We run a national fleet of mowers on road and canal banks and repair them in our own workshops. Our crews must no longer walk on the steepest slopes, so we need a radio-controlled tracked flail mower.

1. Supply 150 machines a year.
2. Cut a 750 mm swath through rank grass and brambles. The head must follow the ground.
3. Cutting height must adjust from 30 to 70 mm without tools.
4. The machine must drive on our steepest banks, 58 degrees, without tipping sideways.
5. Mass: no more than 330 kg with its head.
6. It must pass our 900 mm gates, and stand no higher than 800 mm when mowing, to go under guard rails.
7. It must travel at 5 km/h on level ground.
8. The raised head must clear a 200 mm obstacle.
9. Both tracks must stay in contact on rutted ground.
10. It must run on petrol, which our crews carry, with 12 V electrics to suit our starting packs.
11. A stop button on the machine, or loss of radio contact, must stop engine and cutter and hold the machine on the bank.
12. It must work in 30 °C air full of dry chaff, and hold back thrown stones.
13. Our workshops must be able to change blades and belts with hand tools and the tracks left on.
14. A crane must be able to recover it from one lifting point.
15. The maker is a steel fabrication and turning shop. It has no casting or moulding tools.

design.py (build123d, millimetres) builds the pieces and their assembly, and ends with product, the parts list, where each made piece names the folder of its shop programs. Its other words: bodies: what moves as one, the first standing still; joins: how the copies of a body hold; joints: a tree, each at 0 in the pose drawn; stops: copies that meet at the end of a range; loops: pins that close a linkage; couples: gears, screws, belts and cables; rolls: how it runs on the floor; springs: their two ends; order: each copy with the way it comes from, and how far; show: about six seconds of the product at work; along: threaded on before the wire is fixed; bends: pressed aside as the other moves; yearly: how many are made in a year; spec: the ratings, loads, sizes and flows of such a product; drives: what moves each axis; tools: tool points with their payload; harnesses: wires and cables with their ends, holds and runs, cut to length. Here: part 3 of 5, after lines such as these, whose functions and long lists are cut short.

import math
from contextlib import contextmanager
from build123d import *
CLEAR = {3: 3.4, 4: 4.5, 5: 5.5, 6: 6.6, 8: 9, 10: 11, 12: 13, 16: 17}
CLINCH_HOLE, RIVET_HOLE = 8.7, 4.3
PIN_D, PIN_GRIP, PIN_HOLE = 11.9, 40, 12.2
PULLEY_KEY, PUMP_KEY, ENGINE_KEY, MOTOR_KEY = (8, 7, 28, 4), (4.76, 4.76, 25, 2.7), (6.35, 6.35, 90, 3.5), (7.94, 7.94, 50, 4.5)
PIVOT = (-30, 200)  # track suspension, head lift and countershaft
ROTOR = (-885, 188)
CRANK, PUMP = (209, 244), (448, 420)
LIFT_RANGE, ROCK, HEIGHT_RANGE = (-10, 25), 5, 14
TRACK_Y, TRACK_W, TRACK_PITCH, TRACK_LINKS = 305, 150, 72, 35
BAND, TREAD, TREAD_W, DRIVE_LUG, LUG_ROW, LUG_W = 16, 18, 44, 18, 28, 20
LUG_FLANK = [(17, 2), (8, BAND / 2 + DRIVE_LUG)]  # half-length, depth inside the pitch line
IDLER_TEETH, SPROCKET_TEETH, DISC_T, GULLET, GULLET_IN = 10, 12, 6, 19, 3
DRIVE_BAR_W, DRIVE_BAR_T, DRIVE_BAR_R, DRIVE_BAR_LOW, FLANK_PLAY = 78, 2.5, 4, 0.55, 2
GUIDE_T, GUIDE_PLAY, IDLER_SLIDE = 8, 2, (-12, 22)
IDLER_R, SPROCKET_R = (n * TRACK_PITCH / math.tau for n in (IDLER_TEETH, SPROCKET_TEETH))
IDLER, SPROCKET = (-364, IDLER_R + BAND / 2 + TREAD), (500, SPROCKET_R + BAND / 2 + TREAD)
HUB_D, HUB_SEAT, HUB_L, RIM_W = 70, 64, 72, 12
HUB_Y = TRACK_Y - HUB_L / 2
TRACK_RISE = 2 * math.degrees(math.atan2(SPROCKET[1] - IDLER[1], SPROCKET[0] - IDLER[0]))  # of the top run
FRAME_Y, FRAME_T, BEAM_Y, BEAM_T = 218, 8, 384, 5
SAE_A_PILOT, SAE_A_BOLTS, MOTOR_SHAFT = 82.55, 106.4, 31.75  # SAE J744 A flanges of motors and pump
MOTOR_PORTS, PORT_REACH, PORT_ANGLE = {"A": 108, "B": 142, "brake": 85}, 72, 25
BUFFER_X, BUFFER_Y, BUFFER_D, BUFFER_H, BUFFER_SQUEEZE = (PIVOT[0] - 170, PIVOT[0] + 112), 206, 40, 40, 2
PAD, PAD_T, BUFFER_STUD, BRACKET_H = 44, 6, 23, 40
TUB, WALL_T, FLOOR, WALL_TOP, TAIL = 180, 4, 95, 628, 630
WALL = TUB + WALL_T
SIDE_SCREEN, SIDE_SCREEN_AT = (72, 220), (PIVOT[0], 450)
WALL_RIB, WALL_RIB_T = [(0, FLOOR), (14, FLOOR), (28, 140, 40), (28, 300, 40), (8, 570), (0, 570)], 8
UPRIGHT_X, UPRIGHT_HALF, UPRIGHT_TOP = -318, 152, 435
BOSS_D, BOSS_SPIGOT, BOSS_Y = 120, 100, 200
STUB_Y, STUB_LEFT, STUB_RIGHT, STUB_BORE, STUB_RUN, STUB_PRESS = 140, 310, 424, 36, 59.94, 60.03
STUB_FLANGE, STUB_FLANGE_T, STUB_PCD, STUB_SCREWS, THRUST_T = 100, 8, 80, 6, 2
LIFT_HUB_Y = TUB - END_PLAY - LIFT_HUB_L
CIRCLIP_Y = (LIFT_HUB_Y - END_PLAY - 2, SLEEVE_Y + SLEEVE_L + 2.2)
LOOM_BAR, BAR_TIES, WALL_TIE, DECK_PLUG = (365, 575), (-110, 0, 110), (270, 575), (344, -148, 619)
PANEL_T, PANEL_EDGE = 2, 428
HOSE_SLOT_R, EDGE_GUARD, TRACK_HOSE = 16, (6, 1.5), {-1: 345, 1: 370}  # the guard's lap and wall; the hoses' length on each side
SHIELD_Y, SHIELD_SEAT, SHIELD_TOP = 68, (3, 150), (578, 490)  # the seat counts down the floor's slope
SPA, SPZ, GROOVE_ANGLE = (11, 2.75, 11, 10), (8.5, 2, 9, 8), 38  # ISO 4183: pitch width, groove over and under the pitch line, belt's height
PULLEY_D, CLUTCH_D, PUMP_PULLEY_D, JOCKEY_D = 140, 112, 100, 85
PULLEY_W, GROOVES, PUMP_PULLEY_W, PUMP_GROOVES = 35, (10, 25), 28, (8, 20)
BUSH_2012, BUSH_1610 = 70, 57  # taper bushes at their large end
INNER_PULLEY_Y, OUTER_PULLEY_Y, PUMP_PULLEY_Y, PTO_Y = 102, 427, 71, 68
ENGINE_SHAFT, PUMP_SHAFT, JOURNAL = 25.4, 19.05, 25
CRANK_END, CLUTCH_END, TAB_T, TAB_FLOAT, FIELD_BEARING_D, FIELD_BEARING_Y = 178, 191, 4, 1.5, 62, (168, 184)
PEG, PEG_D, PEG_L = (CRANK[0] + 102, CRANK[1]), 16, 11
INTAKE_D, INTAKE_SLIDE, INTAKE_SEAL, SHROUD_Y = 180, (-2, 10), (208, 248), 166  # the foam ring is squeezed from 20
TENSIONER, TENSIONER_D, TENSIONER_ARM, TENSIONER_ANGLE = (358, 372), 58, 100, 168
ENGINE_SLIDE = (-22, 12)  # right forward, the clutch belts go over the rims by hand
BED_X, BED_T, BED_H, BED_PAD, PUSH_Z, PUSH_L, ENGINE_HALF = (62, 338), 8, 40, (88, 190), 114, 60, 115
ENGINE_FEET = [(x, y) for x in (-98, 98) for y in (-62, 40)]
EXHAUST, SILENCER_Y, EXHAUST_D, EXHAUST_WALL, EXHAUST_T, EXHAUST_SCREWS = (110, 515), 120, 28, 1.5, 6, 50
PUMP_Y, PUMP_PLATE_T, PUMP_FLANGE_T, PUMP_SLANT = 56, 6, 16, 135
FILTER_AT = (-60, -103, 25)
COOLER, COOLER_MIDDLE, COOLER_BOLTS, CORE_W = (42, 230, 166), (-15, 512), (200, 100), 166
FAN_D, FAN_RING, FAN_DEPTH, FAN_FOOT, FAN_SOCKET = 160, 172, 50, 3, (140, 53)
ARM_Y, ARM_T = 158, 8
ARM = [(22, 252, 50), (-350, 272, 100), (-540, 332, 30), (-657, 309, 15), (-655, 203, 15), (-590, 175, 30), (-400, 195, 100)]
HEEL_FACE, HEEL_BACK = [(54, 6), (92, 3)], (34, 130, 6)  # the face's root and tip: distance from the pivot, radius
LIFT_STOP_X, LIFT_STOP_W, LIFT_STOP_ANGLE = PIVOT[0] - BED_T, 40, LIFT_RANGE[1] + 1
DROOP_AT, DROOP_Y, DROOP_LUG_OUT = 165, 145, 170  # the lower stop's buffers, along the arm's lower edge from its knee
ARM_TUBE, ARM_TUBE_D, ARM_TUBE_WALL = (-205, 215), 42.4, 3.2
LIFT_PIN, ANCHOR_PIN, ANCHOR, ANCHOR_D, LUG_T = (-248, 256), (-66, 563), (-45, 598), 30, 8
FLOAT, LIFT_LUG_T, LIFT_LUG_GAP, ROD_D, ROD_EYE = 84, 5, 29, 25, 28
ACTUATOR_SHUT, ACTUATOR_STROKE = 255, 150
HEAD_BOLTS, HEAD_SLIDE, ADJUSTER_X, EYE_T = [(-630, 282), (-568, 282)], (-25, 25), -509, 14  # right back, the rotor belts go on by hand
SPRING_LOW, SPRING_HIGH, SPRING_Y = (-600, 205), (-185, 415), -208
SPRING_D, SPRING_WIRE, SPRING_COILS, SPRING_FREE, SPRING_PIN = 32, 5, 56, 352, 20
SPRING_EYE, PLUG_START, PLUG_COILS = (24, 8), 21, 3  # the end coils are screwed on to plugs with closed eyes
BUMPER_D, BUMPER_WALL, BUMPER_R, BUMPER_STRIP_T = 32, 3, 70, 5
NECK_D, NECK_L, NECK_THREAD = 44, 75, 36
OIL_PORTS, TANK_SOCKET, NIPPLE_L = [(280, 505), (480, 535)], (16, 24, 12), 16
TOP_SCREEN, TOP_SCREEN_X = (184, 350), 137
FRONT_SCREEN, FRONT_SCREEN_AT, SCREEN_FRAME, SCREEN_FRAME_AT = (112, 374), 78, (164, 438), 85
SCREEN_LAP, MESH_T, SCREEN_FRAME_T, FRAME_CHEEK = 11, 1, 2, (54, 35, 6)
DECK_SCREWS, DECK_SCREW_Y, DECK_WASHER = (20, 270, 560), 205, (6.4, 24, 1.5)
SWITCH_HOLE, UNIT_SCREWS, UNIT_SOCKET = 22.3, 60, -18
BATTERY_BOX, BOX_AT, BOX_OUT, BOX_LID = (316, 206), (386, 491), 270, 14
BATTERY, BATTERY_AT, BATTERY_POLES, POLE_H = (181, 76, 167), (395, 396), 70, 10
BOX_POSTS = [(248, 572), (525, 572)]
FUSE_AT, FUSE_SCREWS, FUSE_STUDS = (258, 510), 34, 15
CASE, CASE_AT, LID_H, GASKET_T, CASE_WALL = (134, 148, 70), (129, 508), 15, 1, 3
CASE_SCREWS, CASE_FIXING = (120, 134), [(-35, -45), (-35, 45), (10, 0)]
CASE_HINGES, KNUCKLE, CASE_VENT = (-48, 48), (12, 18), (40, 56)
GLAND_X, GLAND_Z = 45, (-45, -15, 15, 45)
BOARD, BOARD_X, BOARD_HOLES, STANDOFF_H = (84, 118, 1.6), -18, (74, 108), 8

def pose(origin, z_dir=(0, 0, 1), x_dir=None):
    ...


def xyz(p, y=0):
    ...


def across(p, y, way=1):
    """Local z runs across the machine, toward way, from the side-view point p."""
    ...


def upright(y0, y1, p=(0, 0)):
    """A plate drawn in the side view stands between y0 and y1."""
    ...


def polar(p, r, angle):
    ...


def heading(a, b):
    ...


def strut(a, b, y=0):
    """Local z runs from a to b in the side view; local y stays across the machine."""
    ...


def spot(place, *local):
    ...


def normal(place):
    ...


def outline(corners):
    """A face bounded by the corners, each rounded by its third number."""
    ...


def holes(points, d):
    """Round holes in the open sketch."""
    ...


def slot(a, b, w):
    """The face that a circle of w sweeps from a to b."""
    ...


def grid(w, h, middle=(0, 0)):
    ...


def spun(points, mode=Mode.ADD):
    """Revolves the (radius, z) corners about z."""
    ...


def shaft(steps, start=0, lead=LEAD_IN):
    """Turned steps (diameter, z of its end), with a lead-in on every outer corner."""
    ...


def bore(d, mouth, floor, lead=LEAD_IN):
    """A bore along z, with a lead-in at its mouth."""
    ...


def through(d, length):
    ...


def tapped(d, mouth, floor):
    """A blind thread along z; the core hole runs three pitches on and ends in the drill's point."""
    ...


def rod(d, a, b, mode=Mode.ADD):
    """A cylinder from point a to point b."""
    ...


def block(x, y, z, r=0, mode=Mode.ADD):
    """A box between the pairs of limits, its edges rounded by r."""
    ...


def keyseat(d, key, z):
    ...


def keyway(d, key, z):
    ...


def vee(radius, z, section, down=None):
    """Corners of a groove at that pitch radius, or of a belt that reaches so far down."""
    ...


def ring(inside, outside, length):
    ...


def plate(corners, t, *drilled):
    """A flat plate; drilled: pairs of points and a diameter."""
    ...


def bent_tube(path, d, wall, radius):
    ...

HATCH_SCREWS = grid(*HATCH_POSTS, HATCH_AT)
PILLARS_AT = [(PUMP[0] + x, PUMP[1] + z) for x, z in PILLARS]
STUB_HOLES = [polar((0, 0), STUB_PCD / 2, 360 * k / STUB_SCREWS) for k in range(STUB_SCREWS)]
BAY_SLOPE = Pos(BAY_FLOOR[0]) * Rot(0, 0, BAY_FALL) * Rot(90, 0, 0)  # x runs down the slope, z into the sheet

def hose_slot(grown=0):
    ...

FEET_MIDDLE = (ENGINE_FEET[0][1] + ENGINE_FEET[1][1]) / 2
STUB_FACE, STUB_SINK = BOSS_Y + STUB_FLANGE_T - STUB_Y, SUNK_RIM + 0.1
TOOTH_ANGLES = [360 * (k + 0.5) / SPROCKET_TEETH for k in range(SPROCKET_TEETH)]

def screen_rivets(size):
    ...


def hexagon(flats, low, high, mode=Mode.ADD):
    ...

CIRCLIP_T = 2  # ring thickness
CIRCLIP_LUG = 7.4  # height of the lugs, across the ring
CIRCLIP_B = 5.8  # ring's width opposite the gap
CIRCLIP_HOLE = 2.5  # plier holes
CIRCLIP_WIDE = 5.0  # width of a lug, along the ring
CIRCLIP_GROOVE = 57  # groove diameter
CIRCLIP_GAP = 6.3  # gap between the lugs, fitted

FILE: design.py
def make_circlip():
    inner = CIRCLIP_GROOVE / 2  # it sits on the groove's floor
    across = CIRCLIP_GAP / 2 + CIRCLIP_WIDE / 2  # from the middle to a plier hole
    with BuildPart() as ring:
        with BuildSketch() as flat:
            with Locations((0, 0.2 * CIRCLIP_B)):
                Circle(inner + 0.8 * CIRCLIP_B)  # off centre: the ring thins towards its lugs
            with Locations((-across, -0.6 * inner), (across, -0.6 * inner)):
                Rectangle(CIRCLIP_WIDE, inner + CIRCLIP_LUG, align=(Align.CENTER, Align.MAX))
            Circle(inner + CIRCLIP_LUG, mode=Mode.INTERSECT)
            Circle(inner, mode=Mode.SUBTRACT)
            Rectangle(CIRCLIP_GAP, inner + 2 * CIRCLIP_LUG, align=(Align.CENTER, Align.MAX), mode=Mode.SUBTRACT)
            fillet(flat.vertices(), 0.15 * CIRCLIP_B)
            down = math.sqrt((inner + CIRCLIP_LUG - CIRCLIP_HOLE) ** 2 - across**2)
            with Locations((-across, -down), (across, -down)):
                Circle(CIRCLIP_HOLE / 2, mode=Mode.SUBTRACT)  # for the pliers
        extrude(amount=CIRCLIP_T)
    return ring.part


BORE_CLIP_T = 1.75  # ring thickness
BORE_CLIP_LUG = 6.4  # height of the lugs, across the ring
BORE_CLIP_B = 4.4  # ring's width opposite the gap
BORE_CLIP_GROOVE = 49.5  # groove diameter
BORE_CLIP_GAP = 7.3  # gap between the lugs, fitted


def make_bore_circlip():
    outer = BORE_CLIP_GROOVE / 2  # it presses on the groove's floor
    reach, across = outer - BORE_CLIP_LUG + CIRCLIP_HOLE, BORE_CLIP_GAP / 2 + CIRCLIP_HOLE  # a plier hole from the ring's middle, and the gap's
    turn = math.asin(across / reach)
    with BuildPart() as ring:
        with BuildSketch() as flat:
            Circle(outer + BORE_CLIP_B)
            with Locations((0, -0.2 * BORE_CLIP_B)):
                Circle(outer - 0.8 * BORE_CLIP_B, mode=Mode.SUBTRACT)  # off centre: the ring thins towards its lugs
            with Locations(Rot(0, 0, math.degrees(turn)) * Pos(-BORE_CLIP_GAP / 4, -outer)):
                Rectangle(2 * CIRCLIP_HOLE + BORE_CLIP_GAP / 2, 2 * BORE_CLIP_LUG)
            mirror(about=Plane.YZ)
            Circle(outer, mode=Mode.INTERSECT)
            Rectangle(BORE_CLIP_GAP, 2 * outer, align=(Align.CENTER, Align.MAX), mode=Mode.SUBTRACT)
            fillet(flat.vertices(), 0.2 * BORE_CLIP_B)
            holes([(s * across, -reach * math.cos(turn)) for s in (-1, 1)], CIRCLIP_HOLE)  # for the pliers
        extrude(amount=BORE_CLIP_T)
    return ring.part


def make_spring_pin():
    return ring(2.4, 4, 20)


def make_pin_clip():
    with BuildPart() as part:
        add(ring(9, 18.5, 1.1))
        block((-10, 0), (-3.8, 3.8), (0, 2), mode=Mode.SUBTRACT)
    return part.part


def parallel_key(size):
    with BuildPart() as part:
        with BuildSketch():
            SlotOverall(size[2], size[0])
        extrude(amount=size[1])
    return part.part


def make_pulley_key():
    return parallel_key(PULLEY_KEY)


def make_pump_key():
    return parallel_key(PUMP_KEY)


def make_engine_key():
    return parallel_key(ENGINE_KEY)


def make_motor_key():
    return parallel_key(MOTOR_KEY)


EYE_BOLT_L = 100


def make_eye_bolt():
    with BuildPart() as part:
        Cylinder(12.5, EYE_T)
        rod(12, (0, 0, 0), (EYE_BOLT_L, 0, 0))
        Hole(6.1)
    return part.part


UCF_A = 95  # side of the flange
UCF_W = 68  # hub diameter at the flange
UCF_E = 70  # bolt spacing
UCF_HOLE = 12  # bolt hole
UCF_G = 14  # flange thickness
UCF_HUB = 27  # height of the housing
UCF_I = 16  # height of the bearing's middle
UCF_BORE = 25  # shaft diameter
UCF_SEAT = 52  # ball seat of the insert
UCF_B = 34.1  # inner ring's length
UCF_SHORT = 14.3  # inner ring from the middle to its short end
UCF_BO = 17  # insert's outer ring width
UCF_RIM = 33.7  # inner ring's outside
UCF_GRUB = 6  # two grub screws, 120 degrees apart
UCF_KEY = 3  # hexagon key for them
UCF_END = 5  # grub screws from the long end
UCF_GRUBS = [Pos(0, 0, UCF_I - UCF_SHORT + UCF_B - UCF_END) * Rot(0, 0, turn) * Rot(0, 90, 0) for turn in (-100, 20)]  # z runs outward


def make_flange_unit_housing():
    with BuildPart() as housing:
        with BuildSketch():
            RectangleRounded(UCF_A, UCF_A, (UCF_A - UCF_E) / 2)
        extrude(amount=UCF_G)
        fillet(housing.edges().group_by(Axis.Z)[-1], 1.5)
        with Locations((0, 0, UCF_G)):
            Cone(UCF_W / 2 - 0.5, 0.46 * UCF_W, UCF_HUB - UCF_G, align=(Align.CENTER, Align.CENTER, Align.MIN))
        with Locations(Pos(0, 0, (UCF_G + UCF_HUB) / 2 + 1) * Rot(0, 0, -90) * Rot(0, 90, 0)):  # the grease nipple
            Cylinder(3.5, UCF_W / 2 + 4, align=(Align.CENTER, Align.CENTER, Align.MIN))
            Cylinder(2.2, UCF_W / 2 + 8, align=(Align.CENTER, Align.CENTER, Align.MIN))
        with Locations((0, 0, UCF_I)):
            Sphere(UCF_SEAT / 2 + 0.05, mode=Mode.SUBTRACT)  # the insert swivels in this seat
        with Locations((0, 0, UCF_I / 2)):
            Box(UCF_SEAT + 0.1, UCF_BO + 0.6, UCF_I, mode=Mode.SUBTRACT)  # the insert goes in here, turned on edge
        Cylinder(0.42 * UCF_A, 0.7 * UCF_G, mode=Mode.SUBTRACT)  # the back is hollow
        with GridLocations(UCF_E, UCF_E, 2, 2):
            Cylinder(UCF_HOLE / 2, 3 * UCF_G, mode=Mode.SUBTRACT)
    return housing.part


def make_flange_unit_outer_ring():
    with BuildPart() as ring:
        Sphere(UCF_SEAT / 2)
        Cylinder(UCF_SEAT, UCF_BO, mode=Mode.INTERSECT)
        Cylinder(UCF_RIM / 2 + 0.05, UCF_BO, mode=Mode.SUBTRACT)
        with Locations((0, 0, -UCF_BO / 2), (0, 0, UCF_BO / 2)):
            Cylinder(0.2 * UCF_RIM + 0.3 * UCF_SEAT, 2.4, mode=Mode.SUBTRACT)  # the seals lie a little deep
    return Pos(0, 0, UCF_I) * ring.part


def make_flange_unit_inner_ring():
    with BuildPart() as ring:
        shaft([(UCF_RIM, UCF_I - UCF_SHORT + UCF_B)], UCF_I - UCF_SHORT, lead=0.6)
        Cylinder(UCF_BORE / 2, 3 * UCF_B, mode=Mode.SUBTRACT)
        for side in UCF_GRUBS:
            rod(UCF_GRUB, spot(side, 0, 0, UCF_BORE / 4), spot(side, 0, 0, UCF_RIM), Mode.SUBTRACT)
    return ring.part


def make_flange_unit_grub_screw():
    """Its tip is z = 0."""
    with BuildPart() as part:
        shaft([(UCF_GRUB, UCF_GRUB)], lead=1)
        hexagon(UCF_KEY, UCF_GRUB / 2, UCF_GRUB, Mode.SUBTRACT)
    return part.part


def make_rubber_buffer():
    with BuildPart() as part:
        spun([(0, -BUFFER_H), (BUFFER_D / 2 - 4, -BUFFER_H, 8), (BUFFER_D / 2, 0), (4, 0), (4, BUFFER_STUD), (0, BUFFER_STUD)])
    return part.part


def make_grommet():
    with BuildPart() as part:
        spun([(6, -3), (9.5, -3), (11.2, -1), (11.2, 0), (10, 0), (10, WALL_T), (12.5, WALL_T), (12.5, WALL_T + 3), (6, WALL_T + 3)])
    return part.part


def make_edge_guard():
    """A rubber channel that is pushed on all round the hose slot."""
    lap, t = EDGE_GUARD
    with BuildPart() as part:
        with BuildSketch(Plane.XY.offset(-t)):
            add(hose_slot(lap))
            add(hose_slot(-t), mode=Mode.SUBTRACT)
        extrude(amount=PANEL_T + 2 * t)
        fillet([edge for face in part.faces().filter_by(Axis.Z) for edge in face.inner_wires()[0].edges()], t + 0.5)
        with BuildSketch():
            add(hose_slot(2 * lap))
            add(hose_slot(), mode=Mode.SUBTRACT)
        extrude(amount=PANEL_T, mode=Mode.SUBTRACT)
    return part.part


def make_intake_seal():
    """Sticks on the shroud and slides on the wall, so that the fan gets none of the bay's air."""
    return ring(*INTAKE_SEAL, TUB - SHROUD_Y)


def make_tube_plug():
    rib = BUMPER_D / 2 - BUMPER_WALL + 0.04  # the ribs stand 0.5 proud when free, and are drawn as folded back in the bore
    core = rib - 2
    with BuildPart() as part:
        ribs = [p for z in (-13, -9, -5) for p in ((core, z), (rib, z + 0.8), (rib, z + 1.4), (core, z + 1.4))]
        spun([(0, 0), (core - 1.5, 0), (core - 1.5, -14), (core, -14), *ribs, (core, 0), (BUMPER_D / 2, 0), (BUMPER_D / 2, 4, 3), (0, 4)])
    return part.part


GLAND_L = 22


def cable_gland(bundle):
    with BuildPart() as part:
        shaft([(20, 0), (22, GLAND_L)], -8)
        hexagon(24, 0, 5)
        Hole(bundle / 2)
    return part.part


def make_cable_gland():
    return cable_gland(9)


def make_large_cable_gland():
    return cable_gland(11)


def make_small_cable_gland():
    return cable_gland(6.5)


def make_hose_nipple():
    with BuildPart() as part:
        shaft([(TANK_SOCKET[0], 0), (20, NIPPLE_L)], -11)
        hexagon(22, 0, 7)
    return part.part


def make_drain_plug():
    with BuildPart() as part:
        shaft([(TANK_SOCKET[0], 0), (22, 5)], -11)
        hexagon(8, 0, 5, Mode.SUBTRACT)
    return part.part


def make_sight_glass():
    with BuildPart() as part:
        shaft([(TANK_SOCKET[0], 1)], -9)
        hexagon(22, 0, 7)
        rod(12, (0, 0, 5), (0, 0, 7), Mode.SUBTRACT)
    return part.part


def sheave(pitch_d, width, grooves, section):
    shaft([(pitch_d + 2 * section[1], width)])
    for z in grooves:
        spun(vee(pitch_d / 2, z, section), Mode.SUBTRACT)


def pulley(pitch_d, width, grooves, section, bush, d, key):
    """An iron pulley with its slit taper bush, which two grub screws in the upper face draw tight on shaft and key."""
    with BuildPart() as part:
        sheave(pitch_d, width, grooves, section)
        through(d, width)
        keyway(d, key, (0, width))
        spun([(bush / 2 + r, width - z) for r, z in ((0, 0), (0.5, 0), (0.5, 2), (0, 2))], Mode.SUBTRACT)
        block((-bush / 2, 0), (-0.75, 0.75), (0, width), mode=Mode.SUBTRACT)
        for y in (-bush / 2, bush / 2):
            rod(10, (0, y, width - 3), (0, y, width), Mode.SUBTRACT)
    return part.part


def make_twin_pulley():
    return pulley(PULLEY_D, PULLEY_W, GROOVES, SPA, BUSH_2012, JOURNAL, PULLEY_KEY)


def make_engine_pulley():
    return pulley(PUMP_PULLEY_D, PUMP_PULLEY_W, PUMP_GROOVES, SPZ, BUSH_1610, ENGINE_SHAFT, ENGINE_KEY)


def make_pump_pulley():
    return pulley(PUMP_PULLEY_D, PUMP_PULLEY_W, PUMP_GROOVES, SPZ, BUSH_1610, PUMP_SHAFT, PUMP_KEY)


JOCKEY = polar(TENSIONER, TENSIONER_ARM, TENSIONER_ANGLE)

def make_belt_tensioner():
    """Its rubber spring presses the arm into the pump belts' slack run; z is the machine's y."""
    arm = PUMP_PULLEY_Y + PUMP_PULLEY_W + 2
    with BuildPart() as part:
        shaft([(44, TUB - 8), (TENSIONER_D, TUB)], arm + 1)
        with BuildSketch(Plane.XY.offset(arm)):
            add(slot((0, 0), (TENSIONER_ARM, 0), 30))
        extrude(amount=7)
        rod(17, (TENSIONER_ARM, 0, PUMP_PULLEY_Y), (TENSIONER_ARM, 0, arm))
        rod(10, (0, 0, TUB - 20), (0, 0, TUB), Mode.SUBTRACT)
    return part.part


def make_tensioner_pulley():
    with BuildPart() as part:
        sheave(JOCKEY_D, PUMP_PULLEY_W, PUMP_GROOVES, SPZ)
        through(17.1, PUMP_PULLEY_W)
    return part.part


def belt(section, *wheels):
    """A V-belt in the side view round the wheels (middle, pitch diameter), which are listed anticlockwise."""
    runs = [heading(p, q) - math.degrees(math.acos((d - e) / 2 / math.dist(p, q))) for (p, d), (q, e) in zip(wheels, wheels[1:] + wheels[:1])]
    arcs = [[polar(p, d / 2, come + (go - come) % 360 * k / 2) for k in range(3)] for (p, d), come, go in zip(wheels, runs[-1:] + runs, runs)]
    a, b = arcs[0][2], arcs[1][0]
    with BuildPart() as part:
        with BuildLine() as line:
            for arc, after in zip(arcs, arcs[1:] + arcs[:1]):
                Line(arc[2], after[0])
                ThreePointArc(*after)
        with BuildSketch(Plane((*a, 0), (*polar((0, 0), 1, runs[0]), 0), Vector(b) - Vector(a))):
            add(outline(vee(0, 0, section, section[3] - section[1])))
        sweep(path=line.wire())
    return part.part


def make_rotor_belt():
    return belt(SPA, (PIVOT, PULLEY_D), (ROTOR, PULLEY_D))


def make_clutch_belt():
    return belt(SPA, (PIVOT, PULLEY_D), (CRANK, CLUTCH_D))


def make_pump_belt():
    return belt(SPZ, (CRANK, PUMP_PULLEY_D), (PUMP, PUMP_PULLEY_D), (JOCKEY, JOCKEY_D))


def make_relief_spring():
    """Along z from the lower pin's axis. It pulls 645 N level and 930 N at full droop, where the wire bears 650 MPa."""
    r, length, close = (SPRING_D - SPRING_WIRE) / 2, math.dist(SPRING_LOW, SPRING_HIGH), SPRING_WIRE + 0.2
    (eye, eye_t), held = SPRING_EYE, PLUG_START + PLUG_COILS * close
    on_plug = [PLUG_START + close * k / 8 for k in range(8 * PLUG_COILS)]
    rise = on_plug + [held + (length - 2 * held) * k / (8 * SPRING_COILS) for k in range(8 * SPRING_COILS + 1)] + [length - z for z in on_plug[::-1]]
    turns = SPRING_COILS + 2 * PLUG_COILS
    with BuildPart() as part:
        with BuildLine():
            path = Spline(*[(*polar((0, 0), r, 20 + 45 * k), z) for k, z in enumerate(rise)])
        with BuildSketch(Plane(origin=path @ 0, z_dir=path % 0)):
            Circle(SPRING_WIRE / 2)
        sweep(path=Wire([path.edge().trim(k / turns, (k + 1) / turns) for k in range(turns)]))
        with Locations(Pos(), Pos(0, 0, length) * Rot(180, 0, 0)):
            rod(eye, (0, 0, eye / 2 + 2), (0, 0, held))
            add(Plane.XZ.offset(-eye_t / 2) * plate([(-11, -11, 11), (11, -11, 11), (11, held - 1), (-11, held - 1)], eye_t, ([(0, 0)], PIN_HOLE)))
    return part.part


# ---- Bought: tracks and drives

TRACK_RUN = SPROCKET[0] - IDLER[0]
TRACK_WRAP = SPROCKET_R * math.radians(180 + TRACK_RISE)
TRACK_STEP = (2 * TRACK_RUN + TRACK_WRAP + IDLER_R * math.radians(180 - TRACK_RISE)) / TRACK_LINKS


def on_track(s):
    """The place at s along the pitch line, from under the idler rearward; local y points into the loop."""
    if s < TRACK_RUN:
        return Pos(IDLER[0] + s, IDLER[1] - IDLER_R)
    if s < TRACK_RUN + TRACK_WRAP:
        return Pos(SPROCKET) * Rot(0, 0, math.degrees((s - TRACK_RUN) / SPROCKET_R)) * Pos(0, -SPROCKET_R)
    s -= 2 * TRACK_RUN + TRACK_WRAP
    return Pos(IDLER) * Rot(0, 0, 180 + TRACK_RISE + math.degrees(max(s, 0) / IDLER_R)) * Pos(min(s, 0), -IDLER_R)


def track_loop(out):
    """The face inside the line that runs out beyond the pitch line."""
    rear = [polar(SPROCKET, SPROCKET_R + out, a) for a in (-90, 0, 90 + TRACK_RISE)]
    front = [polar(IDLER, IDLER_R + out, a) for a in (90 + TRACK_RISE, 180, 270)]
    return Face(Wire([Edge.make_three_point_arc(*rear), Edge.make_line(rear[2], front[0]), Edge.make_three_point_arc(*front),
                      Edge.make_line(front[2], rear[0])]))


def make_rubber_track():
    half = BAND / 2
    tread = outline([(-31, 0), (-15, -half - TREAD - 1), (15, -half - TREAD - 1), (31, 0)])
    lug = outline(LUG_FLANK + [(-x, y) for x, y in LUG_FLANK[::-1]])
    with BuildPart() as part:
        with BuildSketch():
            add(track_loop(half))
            add(track_loop(-half), mode=Mode.SUBTRACT)
        extrude(amount=TRACK_W / 2, both=True)
        for row in (-1, 0, 1):  # three staggered rows of blocks
            with BuildSketch(Plane.XY.offset(row * (TRACK_W - TREAD_W) / 2)):
                add([on_track((k + row % 2 / 2) * TRACK_STEP) * tread for k in range(TRACK_LINKS)])
                add(track_loop(half + TREAD), mode=Mode.INTERSECT)
            extrude(amount=TREAD_W / 2, both=True)
        for side in (-1, 1):
            with BuildSketch(Plane.XY.offset(side * LUG_ROW)):
                add([on_track(k * TRACK_STEP) * lug for k in range(TRACK_LINKS)])
            extrude(amount=LUG_W / 2, both=True)
    return part.part


PORT_D = {"A": 20, "B": 20, "brake": 12}


def make_track_motor():
    """The flange lies on z = 0, the shaft points up, and the ports face +x."""
    with BuildPart() as part:
        shaft([(88, -128), (100, -60), (106, -20), (SAE_A_PILOT, 6.4), (60, HUB_Y - FRAME_Y - 6)], -140, lead=1)
        with BuildSketch():
            RectangleRounded(112, 112, 14, rotation=45)
            holes([polar((0, 0), SAE_A_BOLTS / 2, 90 * k) for k in range(4)], 12)
        extrude(amount=-20)
        block((30, 56), (-20, 20), (-126, -62), 3)
        for line, y in MOTOR_PORTS.items():
            rod(PORT_D[line], (40, 0, y - FRAME_Y), (PORT_REACH, 0, y - FRAME_Y))
        with Locations((0, 0, -141)):
            with PolarLocations(33, 7):
                Cylinder(6, 8)
        rod(40.1, (0, 0, 0), (0, 0, 60), Mode.SUBTRACT)
    return part.part


def make_track_motor_shaft():
    shoulder = HUB_Y - FRAME_Y
    with BuildPart() as part:
        shaft([(40, shoulder), (MOTOR_SHAFT - 0.03, shoulder + HUB_L - 1)], 0.1)
        tapped(10, shoulder + HUB_L - 1, shoulder + HUB_L - 26)
        keyseat(MOTOR_SHAFT, MOTOR_KEY, shoulder + HUB_L / 2)
    return part.part


# The engine's pieces count from the crank's axis on the centre plane.
ENGINE_BASE = FLOOR + WALL_T - CRANK[1]
CYLINDER_LEAN, SHROUD_DUCT = 155, (250, 130)
CYLINDER = strut((0, 0), polar((0, 0), 1, CYLINDER_LEAN), -12)
STARTER_STUD, EARTH_STUD, ENGINE_SOCKET, FUEL_INLET = (62, -20, 178), (104, -85, 92), (10, -62, 165), (-240, -80, 205)
DIPSTICK = [(95, -42, -65), (128, -42, -30), (128, -42, 150), (85, -42, 345)]
OUTLET = (EXHAUST[0] - CRANK[0], EXHAUST[1] - CRANK[1])


def make_engine():
    with BuildPart() as part:
        block((-100, 112), (-100, PTO_Y - 8), (ENGINE_BASE + 10, 92), 8)  # crankcase
        block((-ENGINE_HALF, ENGINE_HALF), (-80, 58), (ENGINE_BASE, ENGINE_BASE + 24))
        for x, y in ENGINE_FEET:
            rod(10, (x, y, ENGINE_BASE), (x, y, ENGINE_BASE + 23), Mode.SUBTRACT)
        rod(130, (0, 0, 0), (0, PTO_Y, 0))
        rod(35.1, (0, PTO_Y - 30, 0), (0, PTO_Y, 0), Mode.SUBTRACT)
        with Locations(CYLINDER):
            Cylinder(50, 230, align=(Align.CENTER, Align.CENTER, Align.MIN))
            with Locations(*[(0, 0, 142 + 10 * k) for k in range(8)]):
                Box(126, 130, 3)  # fins
            with Locations((0, 0, 242)):
                Box(116, 120, 44)  # head
            with Locations((0, 0, 278)):
                Box(84, 96, 30)  # valve cover
        rod(34, (-205, 20, 130), (-205, 20, 216))  # exhaust stub
        rod(36, (-195, -60, 120), (-195, -80, 190))  # inlet
        block((-222, -168), (-104, -56), (180, 222), 5)  # carburettor and fuel pump
        rod(8, (-215, *FUEL_INLET[1:]), FUEL_INLET)
        rod(68, (62, -100, 118), (62, 30, 118))  # starter
        block((44, 80), (-45, 5), (145, STARTER_STUD[2]), 4)  # its solenoid
        for x, y, z in (STARTER_STUD, EARTH_STUD):
            rod(6, (x, y, z - 4), (x, y, z + 12))
        block((-25, 26), (-90, -35), (88, ENGINE_SOCKET[2]), 4)  # ignition and charging unit
        add(bent_tube(DIPSTICK, 22, 0, 30))  # the oil filler tube rises to the engine cover
        rod(34, DIPSTICK[-1], Vector(DIPSTICK[-1]) + (Vector(DIPSTICK[-1]) - Vector(DIPSTICK[-2])).normalized() * 18)
        hexagon(17, ENGINE_BASE - 4, ENGINE_BASE)  # drain plug
    return part.part


def make_engine_shroud():
    with BuildPart() as part:
        with BuildSketch(Plane.XZ.offset(100)):
            Circle(138)
            Rectangle(*SHROUD_DUCT, rotation=CYLINDER_LEAN, align=(Align.MIN, Align.CENTER))
        extrude(amount=SHROUD_Y - 100)
        fillet(part.faces().sort_by(Axis.Y)[0].edges(), 12)
        rod(170, (0, -160, 0), (0, -175, 0))
        with BuildSketch(Plane.XZ.offset(175)):
            with PolarLocations(52, 18):
                SlotOverall(46, 8)
        extrude(amount=-8, mode=Mode.SUBTRACT)
    return part.part


def make_air_cleaner():
    """Its snorkel takes outside air from the fan's shroud, ahead of the fins."""
    foot = [polar(polar((0, 0), along, CYLINDER_LEAN), SHROUD_DUCT[1] / 2, CYLINDER_LEAN - 90) for along in (225, 165)]
    with BuildPart() as part:
        block((-222, -85), (-118, -28), (222, 322), 16)
        rod(26, (-153, -73, 320), (-153, -73, 334))
        with BuildSketch(Plane.XZ.offset(112)):
            add(outline(foot + [(x, 275, 12) for x, _ in foot[::-1]]))
        extrude(amount=26)
    return part.part


def make_silencer():
    x, z = OUTLET
    with BuildPart() as part:
        block((-228, -50), (-10, SILENCER_Y), (216, 326), 14)
        for k in range(6):  # louvres of the heat shield
            block((-205 + 24 * k, -195 + 24 * k), (15, 95), (323, 326), mode=Mode.SUBTRACT)
        rod(EXHAUST_D - 2 * EXHAUST_WALL, (x, SILENCER_Y - 60, z), (x, SILENCER_Y, z), Mode.SUBTRACT)
        for s in (-1, 1):
            rod(6, (x + s * EXHAUST_SCREWS / 2, SILENCER_Y - 12, z), (x + s * EXHAUST_SCREWS / 2, SILENCER_Y, z), Mode.SUBTRACT)
    return part.part


ENGINE_KEY_Y = PUMP_PULLEY_Y + 2 + ENGINE_KEY[2] / 2


def make_crankshaft():
    with BuildPart() as part:
        shaft([(35, PUMP_PULLEY_Y), (ENGINE_SHAFT - 0.03, CRANK_END)], PTO_Y - 29.9)
        tapped(10, CRANK_END, CRANK_END - 25)
        keyseat(ENGINE_SHAFT, ENGINE_KEY, ENGINE_KEY_Y)
    return part.part


CLUTCH_SOCKET = (CRANK[0], 168, CRANK[1] + 92)


def make_clutch_rotor():
    """Hub, armature and pulley, as engaged, and the bearing that carries the field; z is the machine's y."""
    start = PUMP_PULLEY_Y + PUMP_PULLEY_W
    with BuildPart() as part:
        shaft([(44, INNER_PULLEY_Y), (CLUTCH_D + 2 * SPA[1], INNER_PULLEY_Y + PULLEY_W + 3), (146, 157), (44, FIELD_BEARING_Y[0]),
               (FIELD_BEARING_D, FIELD_BEARING_Y[1]), (44, CLUTCH_END)], start)
        for z in GROOVES:
            spun(vee(CLUTCH_D / 2, INNER_PULLEY_Y + z, SPA), Mode.SUBTRACT)
        bore(ENGINE_SHAFT, start, CLUTCH_END)
        keyway(ENGINE_SHAFT, ENGINE_KEY, (start, CLUTCH_END))
    return part.part


def make_clutch_field():
    near, far = ((PEG[0] - CRANK[0] - x, 0) for x in ENGINE_SLIDE[::-1])
    with BuildPart() as part:
        shaft([(140, CLUTCH_END - 1)], 157.4)
        with BuildSketch(Plane.XY.offset(CLUTCH_END - 1 - TAB_T)):
            add(slot((0, 0), far, 40))
            add(slot(near, far, PEG_D + 2 * TAB_FLOAT), mode=Mode.SUBTRACT)
        extrude(amount=TAB_T)
        block((-8, 8), (CRANK[1] - CLUTCH_SOCKET[2], -60), (CLUTCH_SOCKET[1] - 9, CLUTCH_SOCKET[1] + 9))
        rod(44.1, (0, 0, 150), (0, 0, CLUTCH_END), Mode.SUBTRACT)
        rod(FIELD_BEARING_D + 0.1, (0, 0, FIELD_BEARING_Y[0] - 0.05), (0, 0, FIELD_BEARING_Y[1] + 0.05), Mode.SUBTRACT)
    return part.part


# The pump's pieces count from its shaft's axis on the centre plane.
PUMP_PORTS = {(s, line): (78, y, -20) for s, line, y in ((-1, "B", -130), (-1, "A", -96), (-1, "brake", -70), (1, "brake", -46), (1, "A", -22), (1, "B", 12))}
SUCTION_PORT, DRAIN_PORT = (-76, -3, 10), (42, -53, 72)
SERVO_SOCKETS, VALVE_SOCKET = [(-42, y, 84) for y in (-105, -5)], (-30, -55, 84)
PUMP_EARS = [polar((0, 0), SAE_A_BOLTS / 2, PUMP_SLANT + a) for a in (0, 180)]


def make_tandem_pump():
    with BuildPart() as part:
        with BuildSketch(Plane.XZ.offset(-PUMP_Y)):
            add(slot(*PUMP_EARS, 26))
            Circle(48)
            holes(PUMP_EARS, 10)
        extrude(amount=PUMP_FLANGE_T)
        rod(SAE_A_PILOT, (0, 0, 0), (0, PUMP_Y + 5, 0))
        rod(90, (0, -128, 0), (0, 42, 0))
        for x, y, z in SERVO_SOCKETS:
            block((-60, 60), (y - 43, y + 43), (-54, 58), 6)  # one pump
            block((x, 25), (y - 28, y + 28), (54, z + 16), 4)  # its swash-plate servo
        x, y, z = VALVE_SOCKET
        block((-50, 56), (y - 13, y + 13), (-48, 54))
        block((x, 20), (y - 16, y + 16), (50, z + 12), 4)  # brake valve and oil temperature sensor
        for (_, line), (x, y, z) in PUMP_PORTS.items():
            rod(PORT_D[line], (0, y, z), (x, y, z))
        rod(20, (0, *SUCTION_PORT[1:]), SUCTION_PORT)
        rod(18, (*DRAIN_PORT[:2], 40), DRAIN_PORT)
        rod(20, FILTER_AT, (FILTER_AT[0] - 12, *FILTER_AT[1:]))
        rod(20.1, (0, PUMP_Y - 20, 0), (0, PUMP_Y + 5, 0), Mode.SUBTRACT)
    return part.part


def make_pump_shaft():
    end = PUMP_PULLEY_Y + PUMP_PULLEY_W - 0.5
    with BuildPart() as part:
        shaft([(20, PUMP_PULLEY_Y), (PUMP_SHAFT - 0.03, end)], PUMP_Y - 19.9)
        tapped(5, end, end - 13)
        keyseat(PUMP_SHAFT, PUMP_KEY, PUMP_PULLEY_Y + PUMP_PULLEY_W / 2)
    return part.part


def make_oil_filter():
    with BuildPart() as part:
        spun([(10, 0), (30, 0), (33, 3), (33, 72, 10), (0, 72), (0, 14), (10, 14)])
    return part.part


COOLER_PORTS = [(-COOLER[0] - 14, -94, 45), (-COOLER[0] - 14, 94, 23)]


def make_oil_cooler():
    deep, wide, high = COOLER
    with BuildPart() as part:
        block((-deep, 0), (-wide / 2, wide / 2), (-high / 2, high / 2), 3)
        for k in range(-6, 7):  # air ways between the tubes
            block((-deep, 0), (-CORE_W / 2, CORE_W / 2), (12 * k - 4, 12 * k + 4), mode=Mode.SUBTRACT)
        for x, y, z in COOLER_PORTS:
            rod(18, (-deep, y, z), (x, y, z))
        for y, z in grid(*COOLER_BOLTS):
            rod(6, (0, y, z), (-14, y, z), Mode.SUBTRACT)
    return part.part


def make_cooler_fan():
    """Blows outside air from the tail through the cooler into the bay."""
    with BuildPart() as part:
        with BuildSketch():
            Circle(FAN_RING / 2)
            add([slot((0, 0), p, 22) for p in grid(*COOLER_BOLTS)] + [slot((0, 0), FAN_SOCKET, 40)])
            holes(grid(*COOLER_BOLTS), CLEAR[6])
            holes([(0, 0)], FAN_D)
        extrude(amount=FAN_FOOT)
        add(ring(FAN_D, FAN_RING, FAN_DEPTH - 6))
        with BuildSketch(Plane.XY.offset(FAN_DEPTH - 9)):
            for r in range(73, 36, -9):
                Circle(r)
                Circle(r - 2, mode=Mode.SUBTRACT)
            with PolarLocations(0, 4, angular_range=180):
                Rectangle(FAN_D + 4, 4)
        extrude(amount=3)
        rod(58, (0, 0, 4), (0, 0, FAN_DEPTH))
        with Locations(*[Rot(0, 0, 360 * k / 7) * Pos(51, 0, 20) * Rot(35, 0, 0) for k in range(7)]):
            Box(52, 30, 2)
        with Locations(FAN_SOCKET):
            block((-11, 11), (-9, 9), (-SOCKET_L, 0))
    return part.part


def make_fan_screen():
    """Clips over the fan's ring and keeps chaff out of the cooler."""
    top = FAN_DEPTH + 2
    meshes = [p for p in GridLocations(12, 12, 14, 14).locations if p.position.length < FAN_D / 2]
    with BuildPart() as part:
        spun([(FAN_RING / 2 + r, z) for r, z in ((0, top - 12), (2, top - 12), (2, top), (0, top))])
        extrude(Pos(0, 0, top) * Face(Wire.make_circle(FAN_RING / 2 + 2), [p * Wire.make_rect(9, 9) for p in meshes]), MESH_T, dir=(0, 0, 1))
    return part.part


ACTUATOR_SOCKET = (0, -80, 48)


def make_lift_actuator():
    """The rear pin is the origin; the rod runs out along z."""
    with BuildPart() as part:
        block((-13, 13), (-PIN_GRIP / 2, PIN_GRIP / 2), (-13, 30), 5)
        block((-20, 20), (-LUG_T / 2 - 0.3, LUG_T / 2 + 0.3), (-20, 20), mode=Mode.SUBTRACT)
        rod(PIN_HOLE, (0, -30, 0), (0, 30, 0), Mode.SUBTRACT)
        block((-26, 26), (ACTUATOR_SOCKET[1], 27), (24, 72), 8)  # gearbox
        rod(50, (0, -51, 70), (0, -51, 175))  # motor
        rod(46, (0, 0, 70), (0, 0, ACTUATOR_SHUT - 32))
        rod(ROD_D + 0.2, (0, 0, 30), (0, 0, ACTUATOR_SHUT), Mode.SUBTRACT)
    return part.part


def make_actuator_rod():
    with BuildPart() as part:
        rod(ROD_D, (0, 0, 30 - ACTUATOR_SHUT), (0, 0, -14))
        block((-13, 13), (-ROD_EYE / 2, ROD_EYE / 2), (-20, 13), 5)
        rod(PIN_HOLE, (0, -30, 0), (0, 30, 0), Mode.SUBTRACT)
    return part.part


def filler_cap(d, height, flutes):
    with BuildPart() as part:
        spun([(0, -14), (NECK_THREAD / 2, -14), (NECK_THREAD / 2, 0), (d / 2, 0), (d / 2, height, 4), (0, height)])
        with Locations((0, 0, height)):
            with PolarLocations(d / 2 + 4, flutes):
                Cylinder(8, height, mode=Mode.SUBTRACT)
    return part.part


def make_fuel_cap():
    with BuildPart() as part:
        add(filler_cap(78, 40, 8))
        block((-6, 6), (-30, 30), (34, 48), 3)  # grip
    return part.part


def make_breather_cap():
    return filler_cap(48, 12, 6)


def screen(size):
    meshes = GridLocations(12, 12, size[0] // 12 - 1, size[1] // 12 - 1).locations
    with BuildPart() as part:
        with BuildSketch(mode=Mode.PRIVATE) as blank:
            RectangleRounded(size[0] + 2 * SCREEN_LAP + 14, size[1] + 2 * SCREEN_LAP + 14, 6)
            holes(screen_rivets(size), RIVET_HOLE)
        extrude(Face(blank.face().outer_wire(), [*blank.face().inner_wires(), *(p * Wire.make_rect(4, 4) for p in meshes)]), MESH_T, dir=(0, 0, 1),
                clean=False)
    return part.part


def make_top_screen():
    return screen(TOP_SCREEN)


def make_front_screen():
    return screen(FRONT_SCREEN)


def make_side_screen():
    return screen(SIDE_SCREEN)


# ---- Bought: electrics

def make_battery():
    x, y, z = BATTERY
    with BuildPart() as part:
        block((-x / 2, x / 2), (-y / 2, y / 2), (0, z - POLE_H), 3)
        for s in (-1, 1):
            rod(16, (s * BATTERY_POLES, 0, z - 12), (s * BATTERY_POLES, 0, z))
            rod(6, (s * BATTERY_POLES, 0, z), (s * BATTERY_POLES, 0, z + 12))
    return part.part


FUSE_H = 16


def make_main_fuse():
    with BuildPart() as part:
        block((-23, 23), (-8, 8), (0, 4))
        block((-10, 10), (-24, 24), (0, FUSE_H), 2)
        block((-6, 6), (-6, 6), (FUSE_H - 2, FUSE_H + 6), 1)
        for s in (-1, 1):
            rod(5, (0, s * FUSE_STUDS, 4), (0, s * FUSE_STUDS, FUSE_H + 10))
            rod(CLEAR[5], (s * FUSE_SCREWS / 2, 0, 0), (s * FUSE_SCREWS / 2, 0, 4), Mode.SUBTRACT)
    return part.part


def case_rim():
    """The wall of the enclosure, with a pillar in each corner."""
    with BuildSketch(mode=Mode.PRIVATE) as rim:
        RectangleRounded(*CASE[:2], 7)
        RectangleRounded(CASE[0] - 2 * CASE_WALL, CASE[1] - 2 * CASE_WALL, 4, mode=Mode.SUBTRACT)
        with Locations(*grid(*CASE_SCREWS)):
            RectangleRounded(10, 10, 3)
    return rim.sketch


def case_shell(height):
    with BuildPart() as part:
        with BuildSketch():
            RectangleRounded(*CASE[:2], 7)
        extrude(amount=CASE_WALL)
        extrude(case_rim(), height)
    return part.part


def knuckle(y0, y1, z, leaf):
    """Part of a clip-in hinge on the enclosure's rear edge."""
    x = CASE[0] / 2 + KNUCKLE[0] / 2 + 1
    rod(KNUCKLE[0], (x, y0, z), (x, y1, z))
    block((CASE[0] / 2 - 1, x + 3), (y0, y1), leaf)
    block((x - 3, x + 3), (y0, y1), sorted((z, leaf[0])))


BOARD_Z = CASE_WALL + STANDOFF_H + 4
BOARD_SCREWS = grid(*BOARD_HOLES, (BOARD_X, 0))
VENT_SEAT = pose((CASE_VENT[0], CASE[1] / 2, CASE_VENT[1]), (0, 1, 0))


def make_control_case():
    with BuildPart() as part:
        add(case_shell(CASE[2]))
        for p in grid(*CASE_SCREWS):
            rod(4, (*p, CASE[2] - 14), (*p, CASE[2]), Mode.SUBTRACT)
        for p in CASE_FIXING:
            rod(CLEAR[5], (*p, 0), (*p, CASE_WALL), Mode.SUBTRACT)
        for p in BOARD_SCREWS:
            rod(6.5, (*p, 1), (*p, BOARD_Z))
            rod(3, (*p, BOARD_Z - 9), (*p, BOARD_Z), Mode.SUBTRACT)
        for y in GLAND_Z:
            rod(20, (GLAND_X, y, 0), (GLAND_X, y, CASE_WALL), Mode.SUBTRACT)
        rod(12, spot(VENT_SEAT), spot(VENT_SEAT, 0, 0, -CASE_WALL), Mode.SUBTRACT)
        for y in (middle + s * (KNUCKLE[1] / 2 + 3.5) for middle in CASE_HINGES for s in (-1, 1)):
            knuckle(y - 3, y + 3, CASE[2] + GASKET_T + LID_H / 2, (CASE[2] - 12, CASE[2]))
        block((-CASE[0] / 2 - 6, -CASE[0] / 2 + 2), (-8, 8), (CASE[2] - 34, CASE[2] - 2), 1.5)  # the lid's catch
    return part.part


def make_lid_gasket():
    with BuildPart() as part:
        with BuildSketch():
            add(case_rim())
            holes(grid(*CASE_SCREWS), CLEAR[4])
        extrude(amount=GASKET_T)
    return part.part


def make_control_lid():
    with BuildPart() as part:
        add(case_shell(LID_H))
        chamfer(part.faces().sort_by(Axis.Z)[0].edges(), 1.5)
        for p in grid(*CASE_SCREWS):
            rod(CLEAR[4], (*p, 0), (*p, LID_H), Mode.SUBTRACT)
            rod(8, (*p, 0), (*p, 4), Mode.SUBTRACT)
        for y in CASE_HINGES:
            knuckle(y - KNUCKLE[1] / 2, y + KNUCKLE[1] / 2, LID_H / 2, (4, LID_H - 4))
    return part.part


def make_case_vent():
    with BuildPart() as part:
        shaft([(12, 0), (17, 6), (24, 16)], -6, lead=1)
        hexagon(19, 0, 5)
    return part.part


SOCKET_L = 10


def deck_unit(width, length, height):
    """A housing that stands on the deck, with a socket and two M5 threads underneath."""
    with BuildPart() as part:
        with BuildSketch():
            RectangleRounded(width, length, 14)
        extrude(amount=height)
        fillet(part.edges().group_by(Axis.Z)[-1], 3)
        block((UNIT_SOCKET - 9, UNIT_SOCKET + 9), (-11, 11), (-SOCKET_L, 0))
        for s in (-1, 1):
            rod(5, (0, s * UNIT_SCREWS / 2, 0), (0, s * UNIT_SCREWS / 2, 12), Mode.SUBTRACT)
    return part.part


def make_radio_receiver():
    return deck_unit(70, 112, 30)


def make_lamp_base():
    return deck_unit(64, 132, 14)


def make_lamp_lens():
    with BuildPart() as part:
        with BuildSketch(Plane.XY.offset(14)):
            RectangleRounded(58, 126, 22)
        extrude(amount=20)
        fillet(part.edges().group_by(Axis.Z)[-1], 8)
        block((-12, 12), (-42, 42), (28, 42), 5)
    return part.part


def panel_switch(collar_h):
    with BuildPart() as part:
        shaft([(22, 0), (29.5, collar_h)], -13)
        rod(18.2, (0, 0, 3), (0, 0, collar_h), Mode.SUBTRACT)
    return part.part


def make_stop_switch():
    return panel_switch(14)


def make_stop_button():
    with BuildPart() as part:
        spun([(0, 8), (9, 8), (9, 20), (20, 20, 1.5), (20, 39, 9), (0, 39)])
    return part.part


def make_key_switch():
    return panel_switch(9)


def make_ignition_key():
    with BuildPart() as part:
        shaft([(18, 10)], 3.1)
        block((-1, 1), (-4, 4), (9, 20))
        block((-2.5, 2.5), (-12, 12), (18, 38), 2)
    return part.part


def make_switch_nut():
    with BuildPart() as part:
        add(ring(22, 29, 6))
        with PolarLocations(15, 12):
            Cylinder(1.4, 12, mode=Mode.SUBTRACT)
    return part.part


CONTACT_DEPTH = 47


def make_contact_block():
    with BuildPart() as part:
        block((-15, 15), (-15, 15), (-19, -9), 2)
        block((-19, 19), (-10, 10), (-CONTACT_DEPTH, -17), 2)
        rod(22, (0, 0, -13), (0, 0, -9), Mode.SUBTRACT)
    return part.part


def make_key_contact():
    return make_contact_block()


# ---- Fitting: where each copy stands, what it moves with and what holds it, in the order of assembly

UP, DOWN, FRONT, REAR, LEFT, RIGHT = (0, 0, 1), (0, 0, -1), (-1, 0, 0), (1, 0, 0), (0, -1, 0), (0, 1, 0)
SIDES = {-1: "left", 1: "right"}
PLACES, BODIES, JOINS, ORDER, JOINTS, COUPLES, GLANDS, STOPS = {}, {"chassis": []}, [], [], [], [], [], []
BENCH, IN_TAPPED_HOLES = [(ORDER, "chassis")], set()
LAID_ON = "wound"  # endless belts and tracks are laid over their wheels with the adjuster run back
HEAD_CLEAR = {"lift": 8}  # the cutting height is set with the head off the ground


def copy_of(piece, place, body=None):
    PLACES.setdefault(piece, []).append(place)
    name = f"{piece}-{len(PLACES[piece])}"
    BODIES.setdefault(body or BENCH[-1][1], []).append(name)
    return name


def step(names, way=None, travel=60):
    """way: the side that the copies come from, a list of moves outward, or how a band is laid in place."""
    how = {} if way is None else {"in_place": way} if isinstance(way, str) else {"path": way} if isinstance(way, list) else {"from": way, "travel": travel}
    BENCH[-1][0].append({"put": list(names), **how})


def put(piece, places, way=None, travel=60, body=None, **joins):
    """One step of the order; joins: the kind of join and the copies that it is made to."""
    names = [copy_of(piece, p, body) for p in (places if isinstance(places, list) else [places])]
    step(names, way, travel)
    JOINS.extend([name, other, kind] for kind, others in joins.items() for other in others for name in names)
    return names


def put_unit(parts, way=None, travel=60):
    """The parts (piece, place, body) of one bought unit."""
    names = [copy_of(*part) for part in parts]
    step(names, way, travel)
    return names


@contextmanager
def group(name, way=None, travel=60, body=None):
    """What is built aside, and then comes in from way."""
    BENCH.append(([], body or BENCH[-1][1]))
    yield
    steps = BENCH.pop()[0]
    BENCH[-1][0].append({"group": name, "steps": steps})
    step(["@" + name], way, travel)


def screw(kind, d, length, places, grip=None, body=None, nut_ways=None):
    """Screws whose heads bear at the places; with a grip, lock nuts that far behind, which come in by nut_ways."""
    way = normal(places[0])
    names = put(f"{kind} M{d}x{length}", places, way, length + 1, body)
    if grip:
        nuts = [p * Pos(0, 0, -grip) * Rot(180, 0, 0) for p in places]
        for nut, moves in zip(nuts, nut_ways or []):
            put(f"Lock nut M{d}", nut, [tuple(Vector(way) * (grip - length - 0.3)), *moves], body=body)
        if not nut_ways:
            put(f"Lock nut M{d}", nuts, normal(nuts[0]), length - grip + 1, body)
    else:
        IN_TAPPED_HOLES.add(f"{kind} M{d}x{length}")
    return names


def bearing(kind, place, inner_body, outer_body, axle, housing, travel=60):
    inner, outer = put_unit([(f"{kind} inner", place, inner_body), (f"{kind} outer", place, outer_body)], normal(place), travel)
    JOINS.extend([[ring_, seat, "press"] for ring_, seats in ((inner, axle), (outer, housing)) for seat in seats])
    return [inner]


def key_at(place, d, key, z):
    return place * pose((d / 2 - key[3], 0, z), (1, 0, 0), (0, 0, 1))


def hinge(name, on, p, y=0, moves=None, **more):
    JOINTS.append({"name": name, "type": "hinge", "on": on, "moves": moves or name, "at": xyz(p, y), "axis": RIGHT, **more})


def fit_chassis():
    belly = put("Belly plate", Pos(0, 0, FLOOR))
    put("Front upright", Pos(UPRIGHT_X, 0, 0), UP, weld=belly)
    put("Bed pad", [Pos(CRANK[0] + x + sum(ENGINE_SLIDE) / 2, FEET_MIDDLE, FLOOR - PAD_T) for x, _ in ENGINE_FEET[::2]], DOWN, weld=belly)
    ribs = put("Bed rib", [pose((x, 0, FLOOR + WALL_T), REAR, RIGHT) for x in BED_X], UP, weld=belly)
    walls = []
    for s, name in SIDES.items():
        out = (0, s, 0)
        stop = put("Lift stop", pose((LIFT_STOP_X + (1 + s) * BED_T / 2, s * TUB, FLOOR + WALL_T), (-s, 0, 0), (0, -s, 0)), UP, weld=belly)
        with group(f"{name} side", out, 200):
            side = put(f"{name.title()} wall", upright(s * TUB, s * WALL), weld=belly + ribs + stop)
            boss = put("Pivot boss", across(PIVOT, s * TUB, s), out, weld=side)
            put("Wall rib", [pose((PIVOT[0] + (k * (BOSS_D + WALL_RIB_T) - s * WALL_RIB_T) / 2, s * WALL, 0), (s, 0, 0), out)
                             for k in SIDES], out, weld=side + boss)
            put("Buffer bracket", [pose((x, s * WALL, BUFFER_TOP), UP, (s, 0, 0)) for x in BUFFER_X], out, weld=side)
            put("Hatch post", [across(p, s * WALL, s) for p in HATCH_SCREWS], out, weld=side)
            if s < 0:
                put("Upper spring pin", across(SPRING_HIGH, -WALL, -1), out, weld=side)
                put("Battery shelf", pose((BATTERY_AT[0], -WALL, BATTERY_AT[1] - WALL_T), UP, FRONT), out, weld=side)
                put("Battery stop", pose((BATTERY_AT[0], -WALL, BATTERY_STOP_Z), UP, FRONT), out, weld=side)
                for turn in (0, 180):
                    put("Battery box side", across(BOX_AT, -WALL, -1) * Rot(0, 0, turn), out, 100, weld=side)
                put("Battery post", [across(p, -WALL, -1) for p in BOX_POSTS], out, weld=side)
            else:
                put("Pump pillar", [across(p, TUB, -1) for p in PILLARS_AT], LEFT, weld=side)
                put("Torque peg", across(PEG, WALL), out, weld=side)
        walls += side
    tail = put("Belt bay floor", across((0, 0), 0, -1), REAR, 300, weld=walls)
    put("Pulley shield", upright(SHIELD_Y, SHIELD_Y + PANEL_T), UP, 100, weld=tail)
    put("Rear panel", pose((TAIL - 2 * PANEL_T, 0, 0), REAR, RIGHT), REAR, 100, weld=walls)
    put("Loom bar", Pos(xyz(LOOM_BAR)), UP, 100, weld=walls)
    for s, side in zip(SIDES, walls):
        put("Clinch nut", [pose((x, s * DECK_SCREW_Y, WALL_TOP - WALL_T), DOWN) for x in DECK_SCREWS], DOWN, 20, press=[side])
    slope = across((0, 0), 0, -1) * BAY_SLOPE
    put("Edge guard", slope, normal(slope), 20, snap=tail)

def fit_lift_frame():
    slope = heading(ARM[-1], polar(PIVOT, HEEL_FACE[0][0], LIFT_STOP_ANGLE - 90))
    droop = {s: Pos(xyz(polar(ARM[-1], DROOP_AT, slope), s * DROOP_Y)) * Rot(0, -slope, 90 - 90 * s) * Pos(0, 0, -ARM_T) for s in SIDES}
    with group("lift frame", [(0, 0, 600)], body="head"):
        tube = put("Lift tube", across(ARM_TUBE, -ARM_Y))
        for s in SIDES:
            put("Lift lug", upright(s * LIFT_LUG_GAP / 2, s * (LIFT_LUG_GAP / 2 + LIFT_LUG_T)), (0, s, 0), 200, weld=tube)
        hubs = []
        for s in SIDES:
            out = (0, s, 0)
            arm = put("Lift arm", upright(s * ARM_Y, s * (ARM_Y + ARM_T)), out, weld=tube)
            STOPS.append({"joint": "lift", "at": LIFT_STOP_ANGLE, "between": [*arm, f"Lift stop-{(s + 3) // 2}"]})
            hubs += put("Lift hub", across(PIVOT, s * LIFT_HUB_Y, s), out, weld=arm)
            put("Adjuster lug", pose((ADJUSTER_X + s * PAD_T / 2, s * (ARM_Y + ARM_T), HEAD_BOLTS[1][1]), (-s, 0, 0), out), out, weld=arm)
            put("Droop lug", droop[s], DOWN, weld=arm)
            if s < 0:
                put("Lower spring pin", across(SPRING_LOW, -ARM_Y - ARM_T, -1), out, weld=arm)
        for s, hub in zip(SIDES, hubs):
            put("Plain bush", across(PIVOT, s * (LIFT_HUB_Y + 1), s), (0, s, 0), press=[hub])
            put("Rubber buffer", droop[s], normal(droop[s] * Rot(180, 0, 0)), 30)
            put("Lock nut M8", droop[s] * Pos(0, 0, ARM_T), normal(droop[s]), 16)
    for s, name in SIDES.items():
        pivot = put(f"{name.title()} stub", across(PIVOT, s * STUB_Y, s), (0, s, 0), 150, press=[f"Pivot boss-{(s + 3) // 2}"])
        flange = across(PIVOT, s * (BOSS_Y + STUB_FLANGE_T), s)
        screw("Sunk screw", 8, 20, [flange * Pos(*p, -STUB_SINK) for p in STUB_HOLES])
        put("Thrust ring", flange, (0, s, 0), 250)
        put("Circlip", across(PIVOT, s * CIRCLIP_Y[0], s), (0, -s, 0), 20, snap=pivot)
        seats = [Pos(x, s * BUFFER_Y, BUFFER_TOP) for x in BUFFER_X]
        put("Rubber buffer", seats, DOWN, 30)
        put("Lock nut M8", [p * Pos(0, 0, WALL_T) for p in seats], UP, 40)
    window = across(SIDE_SCREEN_AT, -TUB, -1)  # the left hub has passed it
    put("Side screen", window * Pos(0, 0, -MESH_T), RIGHT)
    put("Wall rivet", [window * Pos(*p, WALL_T) for p in screen_rivets(SIDE_SCREEN)], LEFT)
    hinge("lift", "chassis", PIVOT, moves="head", range=LIFT_RANGE, holds_by=["Lift actuator-1", "Actuator rod-1"])


def fit_wheel(piece, centre, teeth, pitch_r, s, angle):
    body = f"{SIDES[s]} {piece.lower()}"
    hub = put(f"{piece} hub", across(centre, s * HUB_Y, s), body=body)
    middle = across(centre, s * TRACK_Y, -1) * Rot(0, 0, angle)
    disc = put(f"{piece} disc", middle * Pos(0, 0, LUG_ROW - DISC_T / 2), LEFT, body=body, weld=hub)
    guide = Pos(pitch_r - BAND / 2, GUIDE_T / 2) * Rot(90, 0, 0)
    guides = put("Track guide", [middle * Rot(0, 0, 360 * k / teeth) * guide for k in range(0, teeth, 2)], RIGHT, body=body, weld=disc)
    rim = put(f"{piece} disc", middle * Pos(0, 0, -LUG_ROW - DISC_T / 2), RIGHT, body=body, weld=hub + guides)
    if piece == "Sprocket":
        return hub, put("Drive bar", [middle * Rot(0, 0, a) for a in TOOTH_ANGLES], RIGHT, DRIVE_BAR_W, body, weld=disc + rim)[2:3]
    return hub, rim
